**Kick-off: angled CEE plug, 32 A, 400 V, five poles, 6 h**

Building-site electricians and machine installers need a rewirable plug whose cable runs along the wall, where a straight plug sticks out and gets knocked. The cable's direction differs at every socket.

**Must fit**
- Sockets to IEC 60309-2: shroud 63.4 mm outside, at least 55.6 mm inside, 45 to 46 mm deep; four 6 mm pins and one 8 mm earth pin, 45 mm long, on a 30.3 mm circle; key 6 mm wide and 6.5 mm high beside earth.
- Five-core rubber cable, 11 to 22 mm across, with flexible cores of 2.5 to 6 mm², stripped 12 to 14 mm.

**Targets**
- Cable direction adjustable without tools by at least 50° each way from straight down. The ends of travel take 10 Nm. Any setting holds with 15 N of free cable hanging from the entry.
- The hook on the socket's lid holds the plug at every setting.
- 150 N pull on the housing, 100 N on the cable.
- Clearance 5.5 mm and creepage 6.3 mm, between poles and to any screw that can be touched.
- Terminals rise no more than 50 K at 32 A.
- IP44 when wired and mated, -25 to +40 °C.
- Live parts reached only with a tool; ordinary screwdrivers for all wiring.
- With the cable straight down, no more than 125 mm long, 80 mm wide and 115 mm high; under 320 g without cable.

**Business**
50,000 a year, at a works cost of 6 euros. We are a plastics moulder with a small turning shop. Our moulds have no lifters or slanted slides, and our lathe has no driven tools.

---

**What the loads ask**

The socket fixes the front 45 mm. Everything else follows from a cable that must turn, yet may not pull on its terminals. A hand can put 10 Nm into the ends of travel. Free cable of 15 N, hanging about 58 mm from the pin axis, tries to turn the plug with at most 0.87 Nm. The 150 N on the housing and 100 N on the cable must reach the front without loading a terminal.

**Where the plug turns**

A hood that can be screwed on in several positions would be cheap, but changing its direction takes a tool. So the front body stays in the socket and the hood turns about the pin axis. The slack cores take up the twist.

A hood snapped over the front would need no screws, but it could be pulled open by hand. Instead, two M3 screws tie the hood to a swivel ring captive inside the front body. The ring's foot lies between the floor and the contact carrier's plate, overlapped by 2.6 mm, with 0.2 mm of play.

Two 8° blocks on the floor run in 128° arcs of the ring, which gives 60° each way. At 10 Nm and a mean radius of 26 mm each block takes 10 / (2 × 0.026) = 192 N, about 20 MPa on a face of 6.1 × 1.6 mm.

**One O-ring to seal and to hold**

Sprung detents would hold the angle, but the joint needs a seal anyway. A 61 × 3 mm EPDM O-ring sits in a radial gap of 2.4 mm, so it is squeezed by 20%. Its friction also holds the hood. I estimate 1.1 Nm well greased and 3.4 Nm nearly dry.

**Terminals within 11 mm**

Neighbouring poles stand 2 × 15.15 × sin 36° = 17.8 mm apart, so 11 mm barrels leave 6.8 mm between them. A 4.5 mm wire bore on centre would leave an M4 screw only 3.2 mm of thread. For 5.2 mm of thread, a centred bore needs a barrel of about 15 mm, and the gap falls to 2.8 mm. Moving the bore 2 mm toward the plug's axis gives 5.2 mm of thread, 1.3 diameters, within 11 mm.

The pins are free-cutting brass, nickel-plated, with two terminal screws each. Three loaded poles at an estimated 0.5 milliohm give 3 × 32² × 0.0005 = 1.5 W. A 6 mm pin carries 32 / 28.3 = 1.1 A/mm².

Each shoulder bears on the floor when the plug is withdrawn. The carrier's roof takes the push of insertion. Three 3.5 × 13 mm screws hold the carrier, each with 7.7 mm of full thread in the floor's posts.

**Gripping 11 to 22 mm of cable**

A screwed gland grips and seals at once, but its nut and thrust ring would add about 20 mm below the neck: 120 mm high, over the limit. I separate the two jobs. A TPE sleeve, cut to suit the cable, closes the entry. Above it a stirrup-shaped bar of glass-filled PA6 draws the jacket against a saddle, with a gap from 9.3 to 22.3 mm.

The clamp is tightened from outside after the hood is shut, so the installer can draw the spare cable out first. That puts two unearthed screw heads in reach. Their tips therefore stay in tunnels in the bar, and a shelf on the saddle's piece keeps the cores off the shanks.

**The lump behind the neck**

Cored only from its mouth and neck, the hood keeps a lump of about 11 mm where the neck meets the barrel, and I estimate over a minute of cooling. Cooling time goes with thickness squared, so halving the lump quarters it. The 6 euro aim decides this: the throat is cored from behind by a straight slide, and the window is shut by a welded cap. The cap carries the saddle, so it replaces a piece that would be needed anyway. The same slide cores the crest and the wells for the hood screws.

**Shapes for a plain mould shop**

- Front body, flame-retardant PA6: core, cavity and two jaws. A ring groove cores the collar and a slot cores the key, so neither sinks.
- Hood, PA6: split cavity, two cores and the rear slide. The barrel's wall is about 2 mm, the back 2.5 mm.
- Swivel ring in PBT-GF30, carrier and clamp bar in PA6-GF30, cap in PA6: open-and-shut moulds. The carrier's driver slots are open at one end for this reason.
- Sleeve: two jaws at its waist, so nothing is stripped off the steel.
- Pins: turned, then drilled, cross-drilled, tapped and milled flat in separate set-ups, as the lathe cannot do it in one.

Bought parts are the O-ring, ten M4 × 8 terminal screws, three carrier screws, two M3 × 8 hood screws, two M3 × 20 clamp screws and four brass M3 inserts. The screws that the installer works in plastic pieces run in the inserts.

**Closing it the right way round**

The hood hides the ring's bosses as it closes over them, so it must find its own place. A fork on the swivel ring catches a rib in the hood from about 20° off and leads it into a 1.6 mm slot. The screws sit 1.5 mm above the axis, so the hood fits one way only.

**Order of assembly**

1. Set the inserts in ring and bar. Roll the O-ring onto the spigot and lay the ring in.
2. Start the terminal screws, stand the pins in the floor, add the carrier and drive its screws.
3. Button the sleeve into the hood from inside. Screw bar and cap together, slide them in from behind and weld the cap.
4. Push the hood on and drive its two screws. Gauge the pins and test the insulation.

**Check against the brief**

- Socket faces: met in nominal size only, but for a 1 mm root radius at the floor, inside and outside, to be tried in a socket and made smaller if it fouls. 63.4 mm outside; 55.6 mm inside ahead of that radius and wider at the mouth; 45 mm deep. Bore and depth both stand at the lower limit, where moulding scatter can take them under, so the front body's mould must aim above it. The 6 and 8 mm pins stand 45 mm out of the floor on a 30.3 mm circle; the key is 6 × 6.5 mm.
- Cores: met, with a bore 4.5 mm wide and 13 mm deep. A 14 mm strip leaves 1 mm bare, inside the carrier's roof.
- Cable of 11 to 22 mm: the arch passes 22.6 mm and the closed gap squeezes an 11 mm cable by 15%. Grip to be tested.
- Turning: met, 60° each way against 50°, without tools. Stops at 10 Nm: to be tested.
- Holding 15 N of cable: to be tested. 1.1 against 0.87 Nm is a thin margin, and a heavier free cable will turn the hood. An O-ring that loses a fifth of its grip with age uses it up, so an aged one must be tried too; if it slips, the gap has to shrink.
- Lid hook at every setting: missed. The crest holds it only to about 35° from the middle, by estimate; beyond that contact friction alone holds the plug. A crest carried round to 60° would fill the finger hollows. It must still go round, past 60° each way, at one height from the pin axis and one distance from the mouth, and the grip must move elsewhere on the hood; width, mass, the pull by hand and the way to the hood screws through the hollows then have to be checked again.
- 150 N on the housing: with a central pull, 75 N a hood screw and about 70 N at the most loaded carrier screw, as the three are unevenly spaced; to be tested.
- 100 N on the cable: to be tested. Bending in the shroud is at most 100 × 91 / 9,200 = 1 MPa.
- Clearance and creepage: met, against 5.5 and 6.3 mm. 6.6 mm between barrels with their play taken up, and about 8 mm from live metal to a hood screw round its boss. The clamp screws' tips end 15 mm behind the barrels.
- 50 K rise, and IP44 from -25 to +40 °C: to be tested.
- Tool to reach live parts, ordinary screwdrivers: met. Two screws hold the hood shut; they and the clamp's take a cross-head driver, the terminals a 3 mm blade.
- Size: met as modelled, 112 × 71 × 100 mm against 125 × 80 × 115. Mass: met as modelled, 297 g against 320. The longer crest will change both.
- 6 euros at 50,000 a year: not costed, nor is the capacity shown. Material, bought parts, mould cycles and the set-ups for 250,000 pins a year have to be added up before release. The rear-cored hood, the open-and-shut moulds and the free-cutting brass serve it.

One danger and three trade-offs remain. The clamp wants 0.3 Nm, but a hand easily gives an M3 screw 0.5 Nm, and a cracked bar lets the cable pull on its terminals. At 0.5 Nm each screw pulls with about 0.5 / (0.2 × 0.003) = 830 N, and a cable that bears on the middle of the bar bends it with 830 × 14.8 = 12,300 Nmm. A back cored by a groove would come to about 90 MPa, close to the 100 MPa or so that I expect of damp PA6-GF30. So the back is solid, 12.7 × 7.2 mm, and comes to 12,300 / 194 = 63 MPa. The bar is still to be tested damp, above 0.5 Nm. It can't grow outward: a 22 mm cable already drives it close to the throat's front wall. The solid back costs about half a minute of cooling, by estimate, and may hide a void near its middle, where bending strains it least. The carrier's driver slots shut off at only 0.6°, so those tool faces will need upkeep. Shroud and key end square, without a lead-in.

The model that follows still has the short crest. I won't release the plug until that and the shroud's sizes are changed, the cost is worked out, and the bar has passed its test along with the others still open.

design.py (build123d, millimetres) builds the pieces and their assembly, and ends with product, the parts list, where each made piece names the folder of its shop programs. Its other words: bodies: what moves as one, the first standing still; joins: how the copies of a body hold; joints: a tree, each at 0 in the pose drawn; holds_by: the pair that keeps a setting, or hand, or load; stops: copies that meet at the end of a range; order: each copy with the way it comes from, and how far; show: about six seconds of the product at work; stands: false if it is held, hung or bolted down; mounted: what a wall, door or bench holds; yearly: how many are made in a year; spec: the ratings, loads, sizes and flows of such a product; tools: tool points with their payload.

FILE: design.py
"""Angled industrial plug, 32 A, 400 V, 3P+N+E, 6 h, IP44, with a hood that swivels 60 degrees each way."""
from functools import cache
from math import cos, radians, sin, sqrt, tan

from build123d import *

# Sizes that end in _X run along the pin axis from the mouth. Round pieces stand on their own z axis, earth toward +x.

DRAFT, PLAY, ROOT = 0.6, 0.2, 0.5  # draft, running play and root radius of the mouldings
GATE_FLAT = 0.5  # sinks the gates of carrier and swivel ring under their rims
UP = (Align.CENTER, Align.CENTER, Align.MIN)
OUT = (Align.MIN, Align.CENTER)

# Mating face: IEC 60309-2, CEE 32 5 plug
SHROUD_R, SHROUD_BORE_R, SHROUD_L = 31.7, 27.8, 45
POLES, PIN_CIRCLE_R, PHASE_D, EARTH_D = 5, 30.3 / 2, 6, 8
KEY_W, KEY_H, KEY_L = 6, 6.5, 13

# Front body
COLLAR_R, COLLAR_X = 35.5, 50.5
LUG_R, LUG_AT, LUG_T = 7, 34.5, 2
FLOOR_X, SHOULDER_X, SEAT_X, SEAT_R = 48, 49, 51.8, 7.3  # stepped pin holes
SPIGOT_BORE_R, SPIGOT_R, SPIGOT_X = 29.3, 30.9, 56.5  # O-ring seat
LAND_R, LAND_X = 33.1, 52.7  # unbroken front wall of the O-ring's groove
CORING_W, CORING_X = 1.1, 48  # a ring groove outside the land cores the collar
KEY_CORING = (8, 1.4)  # a slot keeps the key from sinking
POST_X, POST_CIRCLE_R, POST_ANGLES, POST_FOOT_R = 60, 18.3, (36, 180, -36), 4.2  # a carrier screw beside every pole
SWIVEL, STOP_ANGLE, STOP_H = 60, 8, 1.6  # two stops share a hand's 10 Nm

# Pins
TIP_R = 2
BARREL_D, BARREL_X, EDGE = 11, 69, 0.3  # pillar terminals, 6.8 apart
WIRE_D, WIRE_DEPTH, DRILL_POINT = 4.5, 13, 140  # for 2.5 to 6 mm2
WIRE_AT = -2  # the bore lies off centre, which leaves the screws 1.3 diameters of thread
TERMINAL_X = (60, 65.5)
FLAT_AT, FLAT_L = 4.5, 3.5  # keys the pin in its seat
DRILL_DEPTH = WIRE_DEPTH + WIRE_D / 2 / tan(radians(DRILL_POINT / 2))

# Bought parts and their holes
SET_D, SET_L, SET_PITCH, SET_TIP = 4, 8, 0.7, -0.2  # terminal screws, backed out for wiring
SET_DOME, SET_SLOT = 1, (0.6, 1.4)  # their rounded end follows the wire bore and spares the strands
SCREW_D, SCREW_PILOT, SCREW_HOLE, BOSS_R = 3.5, 2.8, 3.9, 3.6  # carrier screws
SMALL_D, SMALL_HOLE, HEAD_R, HEAD_H = 3, 3.2, 2.8, 2.4  # hood and clamp screws, ISO 7045
INSERT_D, INSERT_L, INSERT_ROOM = 4, 6, 0.8  # the screws that the installer works run in brass
CARRIER_SCREW_L, CLAMP_SCREW_L, HOOD_SCREW_L = 13, 20, 8
SEAL_BORE, SEAL_CORD = 61, 3  # squeezed by a fifth, it seals the swivel and holds its angle

# Contact carrier
PLATE_R, PLATE_T, CARRIER_R = 25.6, 2.2, 24.6  # the plate traps the swivel ring
POCKET_R, POCKET_LEAD, TOWER_R, ROOF_T = 5.8, 0.6, 7.5, 1.8
CHANNEL_W, CHANNEL_R, SLOT_W = 4.6, 23.5, 3.2  # the slots pass a 3 mm blade
HUB_R, HUB_BORE_R, HUB_T = 5.7, 3.9, 2.5
POCKET_H = BARREL_X + PLAY - SEAT_X

# Swivel ring
FOOT_R, FLANGE_X, FLANGE_T = 23, SPIGOT_X + PLAY, 1.6
SMALL_BOSS_R, BOSS_LEAD = 3.5, 0.6
FORK_W, FORK_H, FORK_T, FORK_TIP, FORK_SLOT_H = 25, 24, 3, 1.5, 7  # funnels the hood's guide rib in from 20 degrees off
KERB, KERB_H, KERB_ANGLE = (2, 11), 5, 30  # stop that rib where the fork would pass into the throat

# Hood outside; z counts from the pin axis
RIM_X, TAPER, ROUND = COLLAR_X + PLAY, 1.4, 1.5
CREST_Z, CREST_R, CREST_X, CREST_SLOPE = 11.5, 31.2, 97, 34
HOLLOW = [(88.5, 31, -25), (87.5, 21, 10), (86.5, 18, 45)]  # deepest line of a finger hollow
HOLLOW_A, HOLLOW_B = 22.5, 16  # half axes of its section
END_X = 114.5  # foot of the leaning back
BACK = [(-60, END_X, 14), (45, 100.5, 3)]  # height, x, bulge
NECK_R, NECK_X, NECK_Z, NECK_TILT = 21.5, 91, -54.4, 10
BLEND_X, BLEND_FORE, BLEND_AFT = 87, 35.5, 26  # oblong where the neck meets the barrel
BLEND_ANGLE, BLEND_FULL = 55, 6  # its reach round the barrel, and its squareness
KNEE, KNEE_DROP = 20, 1.5  # height at which the neck flares
NECK = Pos(NECK_X, 0, NECK_Z) * Rot(0, -NECK_TILT, 0)
GATE_LAND = 0.4  # small flat for the gate under the neck's lowest point
AXIS_Z = NECK_R * sin(radians(NECK_TILT)) - NECK_Z - GATE_LAND

# Hood inside
WALL, CHEEK_T, MOUTH_R, NECK_BORE_R = 2.5, 2, LAND_R + PLAY, 19.3
LEAD_R, LEAD_X = 34.3, 53.1  # lead-in over the O-ring
HOOD_SCREW_Y, HOOD_SCREW_Z = 29.5, 1.5  # wells in the hollows' front walls; above the axis, so the hood fits one way only
WELL_R, WELL_L = 3, 11
PAD_X, PAD_T, PAD_R, SOCKET_L = 64.5, 2.5, 4.6, 4
GUIDE_X, GUIDE_Z, GUIDE_T = FLANGE_X + FLANGE_T + 1, 29.5, 1.2  # rib under the crown of the bore
RECESS_X, RECESS_W = 91, 33  # behind the crest
DECK_Z, DECK_R, ENTRY_R = -48, 18.8, 12.8  # a deck across the neck carries the sleeve and stiffens the rim
THROAT = [(DECK_Z + WALL, 68.5, 80, 17), (-38, 62.5, 73, 17.5), (-33, 60, 69, 19), (-24, 60, 67, 21.5)]  # height, nose, shoulder, half width
LEDGE_Y, LEDGE_T = 13.8, 2  # the clamp bar slides on two ledges, which take the cable's pull

# Neck cap: carries the cable's saddle, and is welded into the window behind the neck through which the throat is cored
CAP_X, CAP_TILT = 104, 7  # its seat, which leans the opposite way to the back
WELD_STOCK = 0.15  # a shear joint all round, which melts as the cap is driven onto its seat
CLAMP_X, CLAMP_Y, CLAMP_Z, CLAMP_PAD_T = 101, 14.8, -32, 3  # the clamp is tightened from behind, once the plug is shut
SADDLE_X, SADDLE_W, SADDLE_H, RIB_T, RIB_PITCH = 99, 18, 3, 1.8, 5
SHELF_X, SHELF_Z, SHELF_W = 86, -26, 41.2  # a shelf over the bar's legs keeps the cores off the clamp screws
CAP_HOLLOW = [(-47, 15.3, 7.8), (-38, 15.8, 7.4), (-23, 20, 6.2)]  # height, half width, depth

# Clamp bar: a stirrup for cables of 11 to 22, whose legs keep the sheath off the screws
BAR_L, BAR_W, BAR_H = 36.8, 7.6, 25  # the back is solid, as a hand can give the screws 0.5 Nm
TUNNEL_AT, TUNNEL_R = 8, 2.3  # the inserts lie in tunnels, which also shroud the screws' tips
ARCH_R, ARCH_AT, TOOTH = 11.3, 1, 1

# Anti-kink sleeve: its nose leads the cable out past the neck's rim; the steps inside it are cut away to suit the cable
SLEEVE_L, SLEEVE_NOSE_R, SLEEVE_BORE_R, SLEEVE_WALL = 9.5, 12.5, 11.5, 1.1
SLEEVE_FLANGE_R, SLEEVE_FLANGE_T, BARB, SQUEEZE = 15.3, 2.5, 1.5, 0.4
SLEEVE_BORES, SLEEVE_STEP = (19, 16, 13, 10), 3


def lean(height):
    return height * tan(radians(DRAFT))


def barrel_r(x):
    return COLLAR_R - (x - RIM_X) * tan(radians(TAPER))


def pole(k):
    return Rot(0, 0, k * 360 / POLES) * Pos(PIN_CIRCLE_R, 0, 0)


def posts():
    return Locations([Rot(0, 0, angle) * Pos(POST_CIRCLE_R, 0, 0) for angle in POST_ANGLES])


def hood_screw_places(x):
    return Locations([Plane.YZ.offset(x) * Pos(y, HOOD_SCREW_Z) for y in (HOOD_SCREW_Y, -HOOD_SCREW_Y)])


def pilot(d, depth):
    """A cored hole for a thread-forming screw, from its mouth along z."""
    return Solid.make_cone(d / 2, d / 2 - lean(depth), depth)


def sectors(inner, outer, height, angle):
    """Two opposite parts of a flat ring, square to the earth pin."""
    with BuildPart() as part:
        with BuildSketch(Plane.XZ.rotated((0, 0, 90 - angle / 2))):
            Polygon((inner, 0), (outer, 0), (outer, height), (inner, height), align=None)
        revolve(revolution_arc=angle)
        mirror(about=Plane.XZ)
    return part.part


def make_front_body():
    with BuildPart() as body:
        with BuildSketch(Plane.XZ) as half:
            Polygon((0, SHROUD_L), (SHROUD_BORE_R, SHROUD_L), (SHROUD_BORE_R + lean(SHROUD_L), 0), (SHROUD_R, 0),
                    (SHROUD_R, SHROUD_L), (COLLAR_R, SHROUD_L), (COLLAR_R, COLLAR_X),
                    (LAND_R + CORING_W, COLLAR_X), (LAND_R + CORING_W, CORING_X), (LAND_R + lean(LAND_X - CORING_X), CORING_X),
                    (LAND_R, LAND_X), (SPIGOT_R, LAND_X), (SPIGOT_R, SPIGOT_X),
                    (SPIGOT_BORE_R + lean(SPIGOT_X - FLOOR_X), SPIGOT_X), (SPIGOT_BORE_R, FLOOR_X), (0, FLOOR_X), align=None)
            fillet(half.vertices().group_by(Axis.Y)[1].sort_by(Axis.X)[1:3], 2 * ROOT)
        revolve()
        # key and collar lug
        with BuildSketch(), Locations((SHROUD_R + (KEY_H - KEY_W / 2) / 2, 0)):
            SlotOverall(KEY_H + KEY_W / 2, KEY_W)
        extrude(amount=KEY_L)
        with BuildSketch(Plane.YZ.offset(SHROUD_R)), Locations((0, KEY_L / 2)):
            SlotOverall(*KEY_CORING, rotation=90)
        extrude(amount=KEY_H, taper=-1, mode=Mode.SUBTRACT)
        with BuildSketch(Plane.XY.offset(SHROUD_L)), Locations((LUG_AT, 0)):
            Circle(LUG_R)
        extrude(amount=LUG_T)
        # pin seats, each with a flat, joined by the feet of the posts
        with BuildSketch(Plane.XY.offset(FLOOR_X)) as seats:
            with PolarLocations(PIN_CIRCLE_R, POLES):
                Circle(SEAT_R)
            with posts():
                Circle(POST_FOOT_R)
            fillet([v for v in seats.vertices() if Vector(v).length < POST_CIRCLE_R + POST_FOOT_R - 1], 2 * ROOT)
        extrude(amount=SEAT_X - FLOOR_X, taper=1)
        fillet([e for w in body.faces().sort_by_distance((0, 0, FLOOR_X))[0].inner_wires() for e in w.edges()], ROOT - 0.1)
        with BuildSketch(Plane.XY.offset(SHOULDER_X)), PolarLocations(PIN_CIRCLE_R, POLES):
            Circle((BARREL_D + PLAY) / 2)
            with Locations((FLAT_AT + PLAY / 2, 0)):
                Rectangle(2, BARREL_D, align=OUT, mode=Mode.SUBTRACT)
        extrude(amount=SEAT_X - SHOULDER_X, mode=Mode.SUBTRACT)
        for k in range(POLES):
            with Locations(pole(k)):
                Cylinder(((PHASE_D if k else EARTH_D) + PLAY) / 2, SHOULDER_X, align=UP, mode=Mode.SUBTRACT)
        # posts for the carrier screws
        with posts(), Locations((0, 0, SEAT_X)):
            Cone(BOSS_R + lean(POST_X - SEAT_X), BOSS_R, POST_X - SEAT_X, align=UP)
        with posts(), Locations((0, 0, POST_X)):
            add(pilot(SCREW_PILOT, POST_X - FLOOR_X), rotation=(180, 0, 0), mode=Mode.SUBTRACT)
        # swivel stops
        with Locations((0, 0, FLOOR_X)):
            add(sectors(FOOT_R, SPIGOT_R, STOP_H, STOP_ANGLE))
    return body.part


def make_pin(d):
    r, bore = BARREL_D / 2, WIRE_D / 2
    with BuildPart() as pin:
        with BuildSketch(Plane.XZ) as half:
            Polygon((0, 0), (d / 2, 0), (d / 2, SHOULDER_X), (r, SHOULDER_X), (r, BARREL_X), (0, BARREL_X), align=None)
            fillet(half.vertices().group_by(Axis.Y)[0].sort_by(Axis.X)[-1], TIP_R)
            chamfer(half.vertices().group_by(Axis.Y)[-1].sort_by(Axis.X)[-1], EDGE)
        revolve()
        # wire bore
        with BuildSketch(Plane.XZ), Locations((WIRE_AT, BARREL_X)):
            Polygon((0, 0), (0, -DRILL_DEPTH), (bore, -WIRE_DEPTH), (bore, -EDGE), (bore + EDGE, 0), align=None)
        revolve(axis=Axis((WIRE_AT, 0, 0), (0, 0, 1)), mode=Mode.SUBTRACT)
        with BuildSketch(Plane.XY.offset(SHOULDER_X)), Locations((FLAT_AT, 0)):
            Rectangle(r, BARREL_D, align=OUT)
        extrude(amount=FLAT_L, mode=Mode.SUBTRACT)
        # two M4 cross holes
        with BuildSketch(Plane.YZ.offset(WIRE_AT)), Locations([(0, x) for x in TERMINAL_X]):
            Circle(SET_D / 2)
        extrude(amount=BARREL_D, mode=Mode.SUBTRACT)
    return pin.part


def make_phase_pin():
    return make_pin(PHASE_D)


def make_earth_pin():
    return make_pin(EARTH_D)


def carrier_room():
    """Five terminal pockets with screw channels and a lead-in, and the hollows of the three hubs."""
    with BuildPart() as pocket:
        for z, wider in ((0, POCKET_LEAD / 2), (POCKET_LEAD, 0), (POCKET_H, -lean(POCKET_H))):
            with BuildSketch(Plane.XY.offset(z)):
                Circle(POCKET_R + wider)
                Rectangle(CHANNEL_R - PIN_CIRCLE_R + wider, CHANNEL_W + 2 * wider, align=OUT)
        loft(ruled=True)
    with BuildPart() as room:
        with PolarLocations(PIN_CIRCLE_R, POLES):
            add(pocket.part)
        with BuildSketch(), posts():
            Circle(HUB_BORE_R)
        extrude(amount=POST_X - SEAT_X, taper=DRAFT)
    return room.part


def make_contact_carrier():
    height, slot_z = POCKET_H + ROOF_T, TERMINAL_X[0] - SEAT_X - SET_D / 2
    with BuildPart() as carrier:
        with BuildSketch() as towers:
            with PolarLocations(PIN_CIRCLE_R, POLES):
                Circle(TOWER_R)
                Rectangle(PLATE_R - PIN_CIRCLE_R, CHANNEL_W + 2 * (TOWER_R - POCKET_R), align=OUT)
            Circle(CARRIER_R, mode=Mode.INTERSECT)
            fillet(towers.vertices(), 2 * ROOT)
        extrude(amount=height, taper=DRAFT)
        with BuildSketch(), posts():
            Circle(HUB_R)
        extrude(amount=POST_X - SEAT_X + HUB_T, taper=1)
        Cylinder(PLATE_R, PLATE_T, align=UP)
        split(bisect_by=Plane.YZ.offset(GATE_FLAT - PLATE_R))
        fillet([e for w in carrier.faces().filter_by(Plane.XY).sort_by(Axis.Z)[1].inner_wires() for e in w.edges()], ROOT)
        add(carrier_room(), mode=Mode.SUBTRACT)
        with posts():
            Hole(SCREW_HOLE / 2)
        # wire funnels
        with Locations((0, 0, POCKET_H)), PolarLocations(PIN_CIRCLE_R + WIRE_AT, POLES):
            Cone(WIRE_D / 2 + 0.5, WIRE_D / 2 + 1.5, ROOF_T, align=UP, mode=Mode.SUBTRACT)
        # driver slots, narrower than the screws to keep them captive
        with BuildPart(mode=Mode.PRIVATE) as slot:
            with BuildSketch(Plane((CHANNEL_R - 0.3, 0, slot_z))):
                Rectangle(3, SLOT_W, align=OUT)
            extrude(amount=height, taper=-DRAFT)
        with PolarLocations(0, POLES):
            add(slot.part, mode=Mode.SUBTRACT)
    return carrier.part


def fork():
    """Two horns opposite the neck, with a funnel and a slot between them for the hood's guide rib."""
    half, slot, outer = FORK_W / 2, GUIDE_T / 2 + PLAY, LAND_R - PLAY
    with BuildPart() as horns:
        with BuildSketch(Plane.XZ):
            Polygon((outer - FORK_T, 0), (outer, 0), (outer - 2 * lean(FORK_H), FORK_H), (outer - FORK_T + lean(FORK_H), FORK_H), align=None)
        revolve()
        with BuildSketch(Plane.YZ):
            Polygon((slot, 0), (half + lean(FORK_H), 0), (half, FORK_H), (half - FORK_TIP, FORK_H), (slot + lean(FORK_SLOT_H), FORK_SLOT_H), align=None)
            mirror(about=Plane.YZ)
        extrude(amount=LAND_R, dir=(-1, 0, 0), mode=Mode.INTERSECT)
    return horns.part


def make_swivel_ring():
    """Turns in the spigot, between floor and carrier; the hood is screwed to it."""
    foot, flange, top = SEAT_X - PLAY - FLOOR_X, FLANGE_X - FLOOR_X, PAD_X - FLOOR_X
    inner, outer, face = PLATE_R + PLAY, SPIGOT_BORE_R - PLAY, flange + FLANGE_T
    with BuildPart() as ring:
        with BuildSketch(Plane.XZ):
            Polygon((FOOT_R, 0), (outer, 0), (outer + lean(flange), flange), (LAND_R, flange), (LAND_R, face),
                    (inner + lean(face - foot), face), (inner, foot), (FOOT_R + lean(foot), foot), align=None)
        revolve()
        # blind bosses for the inserts of the hood screws
        with Locations((-HOOD_SCREW_Z, 0, face)), GridLocations(0, 2 * HOOD_SCREW_Y, 1, 2):
            Cone(SMALL_BOSS_R, SMALL_BOSS_R - lean(top - face), top - face, align=UP)
        chamfer(ring.edges().group_by(Axis.Z)[-1], BOSS_LEAD)
        with Locations((-HOOD_SCREW_Z, 0, top)), GridLocations(0, 2 * HOOD_SCREW_Y, 1, 2):
            Hole(INSERT_D / 2, INSERT_L + INSERT_ROOM)
        with Locations((0, 0, face)):
            add(fork())
        split(bisect_by=Plane(Pos(GATE_FLAT - LAND_R, 0, flange) * Rot(0, 90 + DRAFT, 0)))
        with BuildSketch(Plane.XY.offset(face)), PolarLocations(SPIGOT_R, 2, -KERB_ANGLE, 2 * KERB_ANGLE, endpoint=True):
            Rectangle(*KERB)
        extrude(amount=KERB_H, taper=1)
        # arcs in which the stops run
        add(sectors(FOOT_R - 1, SPIGOT_R, STOP_H + PLAY, 2 * SWIVEL + STOP_ANGLE), mode=Mode.SUBTRACT)
    return ring.part


def finger_hollows():
    with BuildPart() as hollows:
        for x, y, z in HOLLOW:
            with BuildSketch(Plane.XY.offset(z)), Locations((x, y + HOLLOW_B)):
                Ellipse(HOLLOW_A, HOLLOW_B)
        loft()
        mirror(about=Plane.XZ)
    return hollows.part


def cheeks():
    """The hollows as seen from inside. Behind the waist they run straight on, so that the core draws."""
    a, b, run = HOLLOW_A + WALL, HOLLOW_B + CHEEK_T, 30
    with BuildPart() as part:
        for x, y, z in HOLLOW:
            with BuildSketch(Plane((x, y + HOLLOW_B, z))):
                with BuildLine():
                    Bezier((-a, 0), (-a, -0.55 * b), (-0.55 * a, lean(a) - b), (0, -b))
                    Polyline((0, -b), (run, -b - lean(run)), (run, 0), (-a, 0))
                make_face()
        loft()
        mirror(about=Plane.XZ)
    return part.part


def behind_back(wall=0):
    """All that lies behind the hood's leaning, bulged back."""
    w = COLLAR_R + 0.5
    with BuildPart() as behind:
        for z, x, bulge in BACK:
            with BuildSketch(Plane((x - wall, 0, z))):
                with BuildLine():
                    ThreePointArc((-bulge, w), (0, 0), (-bulge, -w))
                    Polyline((-bulge, -w), (30, -w), (30, w), (-bulge, w))
                make_face()
        loft()
    return behind.part


def neck_blend():
    """The round neck, flaring up into a rounded oblong on the barrel's underside."""
    rails = []
    for angle in range(0, 360, 10):
        c, s = cos(radians(angle)), sin(radians(angle))
        k = (abs(c) ** BLEND_FULL + abs(s) ** BLEND_FULL) ** (-1 / BLEND_FULL)
        x = BLEND_X + (BLEND_AFT if c > 0 else BLEND_FORE) * k * c
        r = barrel_r(x) - 0.1
        y = r * sin(radians(BLEND_ANGLE)) * k * s
        end, knee = ((NECK * Pos(NECK_R * c, NECK_R * s, h)).position for h in (0, KNEE - KNEE_DROP * c))
        rails.append(Edge.make_bezier(end, knee, (x, y, -sqrt(r * r - y * y))))
    rings = [Wire([Edge.make_spline([rail @ (i / 6) for rail in rails], periodic=True, parameters=range(len(rails) + 1))]) for i in range(7)]
    lid = Shell.make_loft([rings[-1], Vertex(BLEND_X, 0, 0)], ruled=True)
    return Solid(Shell([Face(rings[0]), *Shell.make_loft(rings).faces(), *lid.faces()]))


@cache
def hood_outside():
    flare = 20
    with BuildPart() as hood:
        with BuildSketch(Plane.XZ):
            Polygon((RIM_X, 0), (RIM_X, -COLLAR_R), (END_X, -barrel_r(END_X)), (END_X, 0), align=None)
        revolve(axis=Axis.X)
        # grip crest, behind which the lid of the socket hooks
        with BuildSketch(Plane.XZ) as crest:
            Polygon((CREST_X - flare, CREST_Z), (CREST_X - flare, CREST_Z - CREST_R + flare * tan(radians(CREST_SLOPE))),
                    (CREST_X, CREST_Z - CREST_R), (END_X, CREST_Z - CREST_R), (END_X, CREST_Z), align=None)
            fillet(crest.vertices().sort_by(Axis.X)[2], 3)
        revolve(axis=Axis((0, 0, CREST_Z), (1, 0, 0)))
        fillet(hood.edges().sort_by_distance((CREST_X - 12, 0, COLLAR_R))[0], 6)
        add(neck_blend())
        add(behind_back(), mode=Mode.SUBTRACT)
        add(finger_hollows(), mode=Mode.SUBTRACT)
        x, y, z = HOLLOW[1]
        cut_faces = [hood.faces().sort_by_distance(p)[0] for p in ((x, y, z), (x, -y, z), (END_X, 0, 0))]
        fillet(Compound(cut_faces).edges(), ROUND)
        fillet(hood.faces().sort_by(Axis.Z)[0].edges(), 0.8)
        split(bisect_by=Plane.XY.offset(-AXIS_Z))
    return hood.part


@cache
def hood_room():
    """The wiring space, open to the front, less all that stands in it."""
    with BuildPart() as room:
        with BuildSketch(Plane.XZ):
            Polygon((RIM_X, 0), (RIM_X, -LEAD_R), (LEAD_X, -MOUTH_R), *[(x, CHEEK_T - barrel_r(x)) for x in (PAD_X + PAD_T, END_X)], (END_X, 0), align=None)
        revolve(axis=Axis.X)
        add(behind_back(WALL), mode=Mode.SUBTRACT)
        add(cheeks(), mode=Mode.SUBTRACT)
        fillet(room.faces().sort_by_distance((END_X, 0, 0))[0].edges(), 2 * ROOT)
        # screw pads: the ring's blind bosses, drawn into their sockets, shut the screw holes and lengthen the creepage path
        with hood_screw_places(PAD_X - SOCKET_L):
            Cone(PAD_R, PAD_R + lean(2 * WELL_L), 2 * WELL_L, align=UP, mode=Mode.SUBTRACT)
            Cone(SMALL_BOSS_R + PLAY / 2, SMALL_BOSS_R + PLAY / 2 - lean(SOCKET_L), SOCKET_L, align=UP)
        # guide rib, with a round nose
        with BuildSketch(Pos(GUIDE_X, 0, GUIDE_Z) * Rot(0, DRAFT, 0)) as rib:
            length, half = END_X - GUIDE_X, GUIDE_T / 2
            Polygon((0, -half), (length, -half - lean(length)), (length, half + lean(length)), (0, half), align=None)
            fillet(rib.vertices().group_by(Axis.X)[0], half - 0.1)
        extrude(amount=COLLAR_R - GUIDE_Z, mode=Mode.SUBTRACT)
    return room.part


def deck():
    """The middle of the deck's underside; it slopes with the draft of the throat."""
    return Pos(NECK_X, 0, DECK_Z) * Rot(0, DRAFT, 0)


def neck_room():
    """The neck's bore up to the deck, and the deck's hole for the sleeve."""
    with BuildPart() as room:
        with BuildSketch(NECK):
            Circle(NECK_BORE_R)
        with BuildSketch(deck()):
            Circle(DECK_R)
        loft()
        with Locations(deck()):
            Cylinder(ENTRY_R, WALL, align=UP)
    return room.part


@cache
def throat_room(stock=0):
    """Cores the blend out above the deck and houses the clamp. Its rear end is the cap's window and seat."""
    with BuildPart() as room:
        for (z, nose, shoulder, w), out in zip(THROAT, (-1, 0, 0, 1)):
            seat = CAP_X + (z - CLAMP_Z) * tan(radians(CAP_TILT))
            side = [(shoulder, w + stock - lean(seat - shoulder)), (seat, w + stock), (seat, COLLAR_R), (END_X, COLLAR_R)]
            with BuildSketch(Pos(NECK_X, 0, z + out * stock) * Rot(0, -out * DRAFT, 0) * Pos(-NECK_X, 0, 0)):
                with BuildLine():
                    walls = Polyline(*side, *[(x, -y) for x, y in reversed(side)])
                    ThreePointArc(walls @ 1, (nose, 0), walls @ 0)
                make_face()
        loft(ruled=True)
        # ledges
        with BuildSketch(Plane.YZ.offset(RIM_X)), Locations((0, CLAMP_Z - BAR_W / 2 - PLAY - LEDGE_T / 2)):
            with GridLocations(LEDGE_Y + COLLAR_R, 0, 2, 1):
                Rectangle(COLLAR_R - LEDGE_Y, LEDGE_T + 2 * lean(NECK_X - RIM_X))
        extrude(amount=CLAMP_X - PLAY - RIM_X, taper=DRAFT, mode=Mode.SUBTRACT)
    return room.part


def screw_well(pad):
    """A screw's hole through a pad, and the well for its head, along z."""
    with BuildPart() as well:
        Cylinder(SMALL_HOLE / 2, pad, align=UP)
        with Locations((0, 0, pad)):
            Cone(WELL_R, WELL_R + lean(WELL_L), WELL_L, align=UP)
    return well.part


def screw_wells():
    with BuildPart() as wells, hood_screw_places(PAD_X):
        add(screw_well(PAD_T))
    return wells.part


def crest_recess():
    """Cores the crest out from behind."""
    r, slope = CREST_R - WALL, tan(radians(CREST_SLOPE))
    with BuildPart() as pocket:
        with BuildSketch(Plane.XZ), Locations((0, CREST_Z)):
            Polygon((RECESS_X, 0), (RECESS_X, (CREST_X + 1 - RECESS_X) * slope - r), (CREST_X + 1, -r), (END_X, -r - 1), (END_X, 0), align=None)
        revolve(axis=Axis((0, 0, CREST_Z), (1, 0, 0)))
        with BuildSketch(Plane.YZ.offset(RECESS_X)):
            with Locations((0, COLLAR_R)):
                Rectangle(RECESS_W, COLLAR_R)
        extrude(amount=END_X - RECESS_X, taper=-TAPER, mode=Mode.INTERSECT)
        with Locations(Plane.YZ.offset(RIM_X)):
            Cone(COLLAR_R, barrel_r(END_X), END_X - RIM_X, align=UP, mode=Mode.SUBTRACT)
    return pocket.part


def make_hood():
    with BuildPart() as hood:
        add(hood_outside())
        for room in (hood_room(), neck_room(), throat_room(), screw_wells(), crest_recess()):
            add(room, mode=Mode.SUBTRACT)
    return hood.part


def clamp_screw_places():
    return Locations([Plane.YZ.offset(CLAMP_X) * Pos(y, CLAMP_Z) for y in (CLAMP_Y, -CLAMP_Y)])


def cap_wells():
    with BuildPart() as wells, clamp_screw_places():
        add(screw_well(CLAMP_PAD_T))
    return wells.part


def cap_front():
    """The cap as seen from inside: a tongue each side for the weld, two screw pads, the saddle and the shelf."""
    depth = END_X - CLAMP_X
    with BuildPart() as cap:
        add(throat_room(WELD_STOCK))
        split(bisect_by=Plane.YZ.offset(CLAMP_X))
        for z, w, hollow in CAP_HOLLOW:
            with BuildSketch(Plane((CLAMP_X - 1, 0, z))):
                Ellipse(hollow + 1, w, rotation=180)
        loft(ruled=True, mode=Mode.SUBTRACT)
        with clamp_screw_places():
            Cone(WELL_R + 1, WELL_R + 1 + lean(depth), depth, align=UP)
        # two ribs from pad to pad, which rise to the saddle between the bar's legs
        for x, width in ((CLAMP_X, 2 * CLAMP_Y), (SADDLE_X - SADDLE_H, SADDLE_W)):
            with BuildSketch(Plane.YZ.offset(END_X)), Locations((0, CLAMP_Z)), GridLocations(0, RIB_PITCH, 1, 2):
                Rectangle(width, RIB_T + 2 * lean(END_X - SADDLE_X))
            extrude(amount=x - END_X, taper=DRAFT)
        with Locations((SADDLE_X - ARCH_R, 0, CLAMP_Z)):
            Cylinder(ARCH_R, 3 * RIB_PITCH, mode=Mode.SUBTRACT)
        # shelf, forked round the cable; it also leads the cap into its window
        with BuildPart():
            with BuildSketch(Plane.YZ.offset(END_X)), Locations((0, SHELF_Z)):
                Rectangle(SHELF_W, RIB_T)
            extrude(amount=SHELF_X - END_X, taper=DRAFT)
            with BuildSketch(Plane((SHELF_X, 0, SHELF_Z))):
                SlotOverall(2 * (CLAMP_X - SHELF_X), 2 * ARCH_R)
            extrude(amount=RIB_T, both=True, mode=Mode.SUBTRACT)
    return cap.part


def make_neck_cap():
    with BuildPart() as cap:
        add(cap_front())
        add(hood_outside(), mode=Mode.INTERSECT)
        add(cap_wells(), mode=Mode.SUBTRACT)
    return cap.part


def bar_arch():
    """The opening between the bar's legs, less a ridge that bites between the saddle's ribs; and the screw holes."""
    with BuildPart() as arch:
        with BuildSketch(Plane.XZ):
            SlotCenterToCenter(2 * ARCH_AT, 2 * ARCH_R, rotation=90)
        extrude(amount=BAR_L, both=True)
        with BuildSketch(Plane.XZ):
            with BuildLine():
                for rise in (-TOOTH, TOOTH):
                    ThreePointArc((-ARCH_R, ARCH_R / 2), (0, ARCH_AT + ARCH_R + rise), (ARCH_R, ARCH_R / 2))
            make_face()
        extrude(amount=RIB_T / 2, both=True, mode=Mode.SUBTRACT)
        with GridLocations(2 * CLAMP_Y, 0, 2, 1):
            add(pilot(SMALL_HOLE + PLAY, TUNNEL_AT - INSERT_L))
    return arch.part


def make_clamp_bar():
    with BuildPart() as bar:
        with BuildSketch():
            RectangleRounded(BAR_L, BAR_W, BAR_W / 2 - 1)
        extrude(amount=BAR_H + 1, taper=DRAFT)
        with BuildSketch(Plane.XZ):
            Circle(BAR_H)
        extrude(amount=BAR_W, both=True, mode=Mode.INTERSECT)
        fillet(bar.faces().sort_by(Axis.Z)[-1].edges(), ROOT)
        add(bar_arch(), mode=Mode.SUBTRACT)
        # the inserts go in from the far side, so the screws draw them onto their seats
        with Locations((0, 0, TUNNEL_AT)), GridLocations(2 * CLAMP_Y, 0, 2, 1):
            Hole(INSERT_D / 2, INSERT_L)
            Cone(TUNNEL_R, TUNNEL_R + lean(BAR_H), BAR_H, align=UP, mode=Mode.SUBTRACT)
    return bar.part


def sleeve_bore():
    """Radius and height of each corner of the stepped bore, from the nose up."""
    return [(d / 2, SLEEVE_STEP * (k + end) - SLEEVE_L) for k, d in enumerate(SLEEVE_BORES) for end in (0, 1)]


def make_cable_sleeve():
    """Buttoned into the deck from inside, so a pull on the cable seats its flange."""
    bore, waist, top = sleeve_bore(), ENTRY_R + SQUEEZE, WALL + SLEEVE_FLANGE_T
    (root_r, root_z), (lip_r, lip_z) = bore[1], bore[-1]
    with BuildPart() as sleeve:
        with BuildSketch(Plane.XZ) as half:
            Polygon(*bore, (lip_r + SLEEVE_WALL, lip_z), (root_r + SLEEVE_WALL, root_z),
                    (SLEEVE_BORE_R, root_z), (SLEEVE_BORE_R + lean(top - root_z), top),
                    (SLEEVE_FLANGE_R, top), (SLEEVE_FLANGE_R, WALL), (waist, WALL), (waist, 0),
                    (ENTRY_R + BARB, 0), (ENTRY_R + BARB, -BARB), (SLEEVE_NOSE_R, -SLEEVE_L), align=None)
            fillet(half.vertices().group_by(Axis.Y)[0], 2 * ROOT)
        revolve()
    return sleeve.part


def pan_screw(d, length, head_r, head_h, tip_r, point):
    with BuildPart() as screw:
        with BuildSketch(Plane.XZ) as half:
            Polygon((0, -length), (tip_r, -length), (d / 2, point - length), (d / 2, 0), (head_r, 0), (head_r, head_h), (0, head_h), align=None)
            fillet(half.vertices().group_by(Axis.Y)[-1].sort_by(Axis.X)[-1], 0.35 * d)
        revolve()
        with BuildSketch(Plane.XY.offset(head_h)), PolarLocations(0, 2, angular_range=180):
            Rectangle(d, 0.25 * d)
        extrude(amount=-head_h / 2, mode=Mode.SUBTRACT)
    return screw.part


def make_tapping_screw(d, length):
    return pan_screw(d, length, 0.95 * d, 0.83 * d, 0.1 * d, 0.8 * d)


def make_machine_screw(length):
    return pan_screw(SMALL_D, length, HEAD_R, HEAD_H, SMALL_D / 2 - EDGE, EDGE)


def make_insert():
    with BuildPart() as insert:
        with BuildSketch():
            Circle(INSERT_D / 2)
            Circle(SMALL_D / 2, mode=Mode.SUBTRACT)
        extrude(amount=-INSERT_L)
    return insert.part


def make_terminal_screw():
    r, (slot_w, slot_depth) = SET_D / 2, SET_SLOT
    with BuildPart() as screw:
        with BuildSketch(Plane.XZ):
            with BuildLine():
                Polyline((0, -SET_L), (0, 0), (r, 0), (r, SET_DOME - SET_L))
                TangentArc((0, -SET_L), (r, SET_DOME - SET_L), tangent=(1, 0))
            make_face()
        revolve()
        Box(slot_w, 2 * SET_D, 2 * slot_depth, mode=Mode.SUBTRACT)
    return screw.part


def make_o_ring():
    with BuildPart() as ring:
        Torus((SEAL_BORE + SEAL_CORD) / 2, SEAL_CORD / 2)
    return ring.part


if __name__ == "__main__":
    plug = Pos(0, 0, AXIS_Z)

    def at(x, y=0, z=0):
        return plug * Pos(x, y, z) * Rot(0, 90, 0)

    phase_pin, terminal_screw, insert = make_phase_pin(), make_terminal_screw(), make_insert()
    hood_screw, clamp_screw = make_machine_screw(HOOD_SCREW_L), make_machine_screw(CLAMP_SCREW_L)
    carrier_screw = make_tapping_screw(SCREW_D, CARRIER_SCREW_L)
    radial = Pos(SET_TIP + SET_L, 0, 0) * Rot(0, 90, 0)
    assembly = Compound(children=[
        at(0) * make_front_body(),  # Front body-1
        at(0) * pole(0) * make_earth_pin(),  # Earth pin-1
        *[at(0) * pole(k) * phase_pin for k in range(1, POLES)],  # Phase pin
        *[at(x) * pole(k) * radial * terminal_screw for k in range(POLES) for x in TERMINAL_X],  # Terminal screw
        at(LAND_X + PLAY + SEAL_CORD / 2) * make_o_ring(),  # O-ring-1
        at(FLOOR_X) * make_swivel_ring(),  # Swivel ring-1
        at(SEAT_X) * make_contact_carrier(),  # Contact carrier-1
        *[at(POST_X + HUB_T) * post * carrier_screw for post in posts()],  # Carrier screw
        plug * make_hood(),  # Hood-1
        plug * make_neck_cap(),  # Neck cap-1
        plug * deck() * make_cable_sleeve(),  # Cable sleeve-1
        at(CLAMP_X, 0, CLAMP_Z) * Rot(180, 0, 90) * make_clamp_bar(),  # Clamp bar-1
        *[at(CLAMP_X + CLAMP_PAD_T, y, CLAMP_Z) * clamp_screw for y in (-CLAMP_Y, CLAMP_Y)],  # Clamp screw
        *[at(PAD_X + PAD_T, y, HOOD_SCREW_Z) * hood_screw for y in (-HOOD_SCREW_Y, HOOD_SCREW_Y)],  # Hood screw
        *[at(PAD_X, y, HOOD_SCREW_Z) * insert for y in (-HOOD_SCREW_Y, HOOD_SCREW_Y)],  # Insert
        *[at(CLAMP_X - TUNNEL_AT, y, CLAMP_Z) * Rot(180, 0, 0) * insert for y in (-CLAMP_Y, CLAMP_Y)],  # Insert
    ])

PINS = ["Earth pin-1"] + [f"Phase pin-{k}" for k in range(1, POLES)]  # PE, N, L3, L2, L1, clockwise on the plug's face
REAR, FRONT, DOWN = [1, 0, 0], [-1, 0, 0], [0, 0, -1]
RING_INSERTS, BAR_INSERTS = ["Insert-1", "Insert-2"], ["Insert-3", "Insert-4"]


def contact_steps(k):
    angle = radians(k * 360 / POLES)
    screws = {"put": [f"Terminal screw-{2 * k + n}" for n in (1, 2)], "from": [0, sin(angle), -cos(angle)], "travel": 10}
    return [{"group": f"contact {k}", "steps": [{"put": [PINS[k]]}, screws]}, {"put": [f"@contact {k}"], "from": REAR, "travel": 90}]


product = {
    "name": "Angled CEE plug 32 A 400 V 5-pole 6 h IP44",
    "yearly": 50000,
    "pieces": {
        "Front body": {"folder": "front_body", "material": "PA6 V0", "finish": "#c41612 plastic"},
        "Hood": {"folder": "hood", "material": "PA6 V0", "finish": "#cfd5ce plastic"},
        "Neck cap": {"folder": "neck_cap", "material": "PA6 V0", "finish": "#cfd5ce plastic"},
        "Contact carrier": {"folder": "contact_carrier", "material": "PA6-GF30 V0", "finish": "#e2e2da plastic"},
        "Swivel ring": {"folder": "swivel_ring", "material": "PBT-GF30 V0", "finish": "dark grey plastic"},
        "Clamp bar": {"folder": "clamp_bar", "material": "PA6-GF30 V0", "finish": "#e2e2da plastic"},
        "Cable sleeve": {"folder": "cable_sleeve", "material": "TPE", "finish": "#b4b9b4 plastic"},
        "Phase pin": {"folder": "phase_pin", "material": "brass C360", "finish": "nickel"},
        "Earth pin": {"folder": "earth_pin", "material": "brass C360", "finish": "nickel"},
        "Terminal screw": {"bought": f"slotted set screw M{SET_D}x{SET_L}, oval point", "material": "steel", "finish": "zinc steel", "grams": 0.6,
                           "threads": [{"male": True, "d": SET_D, "pitch": SET_PITCH, "from": [0, 0, 0], "to": [0, 0, -SET_L]}]},
        "Carrier screw": {"bought": f"TAPPING {SCREW_D}x{CARRIER_SCREW_L}", "finish": "zinc steel"},
        "Clamp screw": {"bought": f"ISO7045 M{SMALL_D}x{CLAMP_SCREW_L}", "finish": "zinc steel"},
        "Hood screw": {"bought": f"ISO7045 M{SMALL_D}x{HOOD_SCREW_L}", "finish": "zinc steel"},
        "Insert": {"bought": f"INSERT M{SMALL_D}x{INSERT_L}"},
        "O-ring": {"bought": f"ORING {SEAL_BORE}x{SEAL_CORD}", "material": "rubber EPDM"},  # drawn free; it sits squeezed, under a film of silicone grease
    },
    "bodies": {  # unwired, as sold; in wiring the terminal screws go in up to 3.8 and the clamp bar opens by up to 13
        "front": ["Front body-1"],
        "hood": ["Hood-1", "Neck cap-1", "Swivel ring-1", "Cable sleeve-1", "Clamp bar-1", "Clamp screw-1", "Clamp screw-2",
                 "Hood screw-1", "Hood screw-2", *RING_INSERTS, *BAR_INSERTS],
    },
    "joins": [["Cable sleeve-1", "Hood-1", "snap"], ["Neck cap-1", "Hood-1", "weld"],  # ultrasonic
              *[[insert, "Swivel ring-1", "press"] for insert in RING_INSERTS], *[[insert, "Clamp bar-1", "press"] for insert in BAR_INSERTS]],
    "joints": [{"name": "swivel", "type": "hinge", "on": "front", "moves": "hood", "at": [COLLAR_X, 0, AXIS_Z], "axis": REAR,
                "range": [-SWIVEL, SWIVEL], "holds_by": ["O-ring-1", "Hood-1"]}],
    "stops": [{"joint": "swivel", "at": end, "between": ["Swivel ring-1", "Front body-1"]} for end in (-SWIVEL, SWIVEL)],
    "order": [
        {"put": ["Front body-1"]},
        {"put": ["O-ring-1"], "from": REAR, "travel": 20},
        {"group": "ring", "steps": [{"put": ["Swivel ring-1"]}, {"put": RING_INSERTS, "from": REAR, "travel": 30}]},
        {"put": ["@ring"], "from": REAR, "travel": 25},
        *[step for k in range(POLES) for step in contact_steps(k)],
        {"put": ["Contact carrier-1"], "from": REAR, "travel": 35},
        {"put": [f"Carrier screw-{k + 1}" for k in range(len(POST_ANGLES))], "from": REAR, "travel": 40},
        {"group": "clamp", "steps": [
            {"put": ["Clamp bar-1"]},
            {"put": BAR_INSERTS, "from": FRONT, "travel": 30},
            {"put": ["Neck cap-1"], "from": REAR, "travel": 20},
            {"put": ["Clamp screw-1", "Clamp screw-2"], "from": REAR, "travel": 40}]},
        {"group": "hood", "steps": [
            {"put": ["Hood-1"]},
            {"put": ["Cable sleeve-1"], "path": [[0, 0, 35], [-60, 0, 0]]},
            {"put": ["@clamp"], "from": REAR, "travel": 40}]},
        {"put": ["@hood"], "from": REAR, "travel": 40},
        {"put": ["Hood screw-1", "Hood screw-2"], "from": REAR, "travel": 60},
    ],
    "show": [{"move": {"swivel": SWIVEL}, "seconds": 1.5}, {"move": {"swivel": -SWIVEL}, "seconds": 3}, {"move": {"swivel": 0}, "seconds": 1.5}],
    "stands": False,
    "mounted": ["Front body-1"],  # not fastened: a socket holds it round the shroud and by the pins
    "spec": {
        "mates": [["Front body-1", "CEE 32 5 plug"]],
        "swap": {"pull": REAR, "grip": "Hood-1", "live": True, "tools": False},  # the socket's lid is lifted off the crest first
        "volts": 400, "amps": 32, "hz": 50, "ka": 10, "bil_kv": 6, "watts_lost": 1.5, "cooling": "AN", "ip": "IP44",  # 10 kA only behind the supply's fuse, IP44 only when wired and mated
        "grams": 297, "size": [112, 71, 100],
        "loads": [{"on": "Hood-1", "newtons": 150, "way": REAR}, {"on": "Clamp bar-1", "newtons": 100, "way": DOWN}],  # bar and saddle share the cable's pull
    },
}
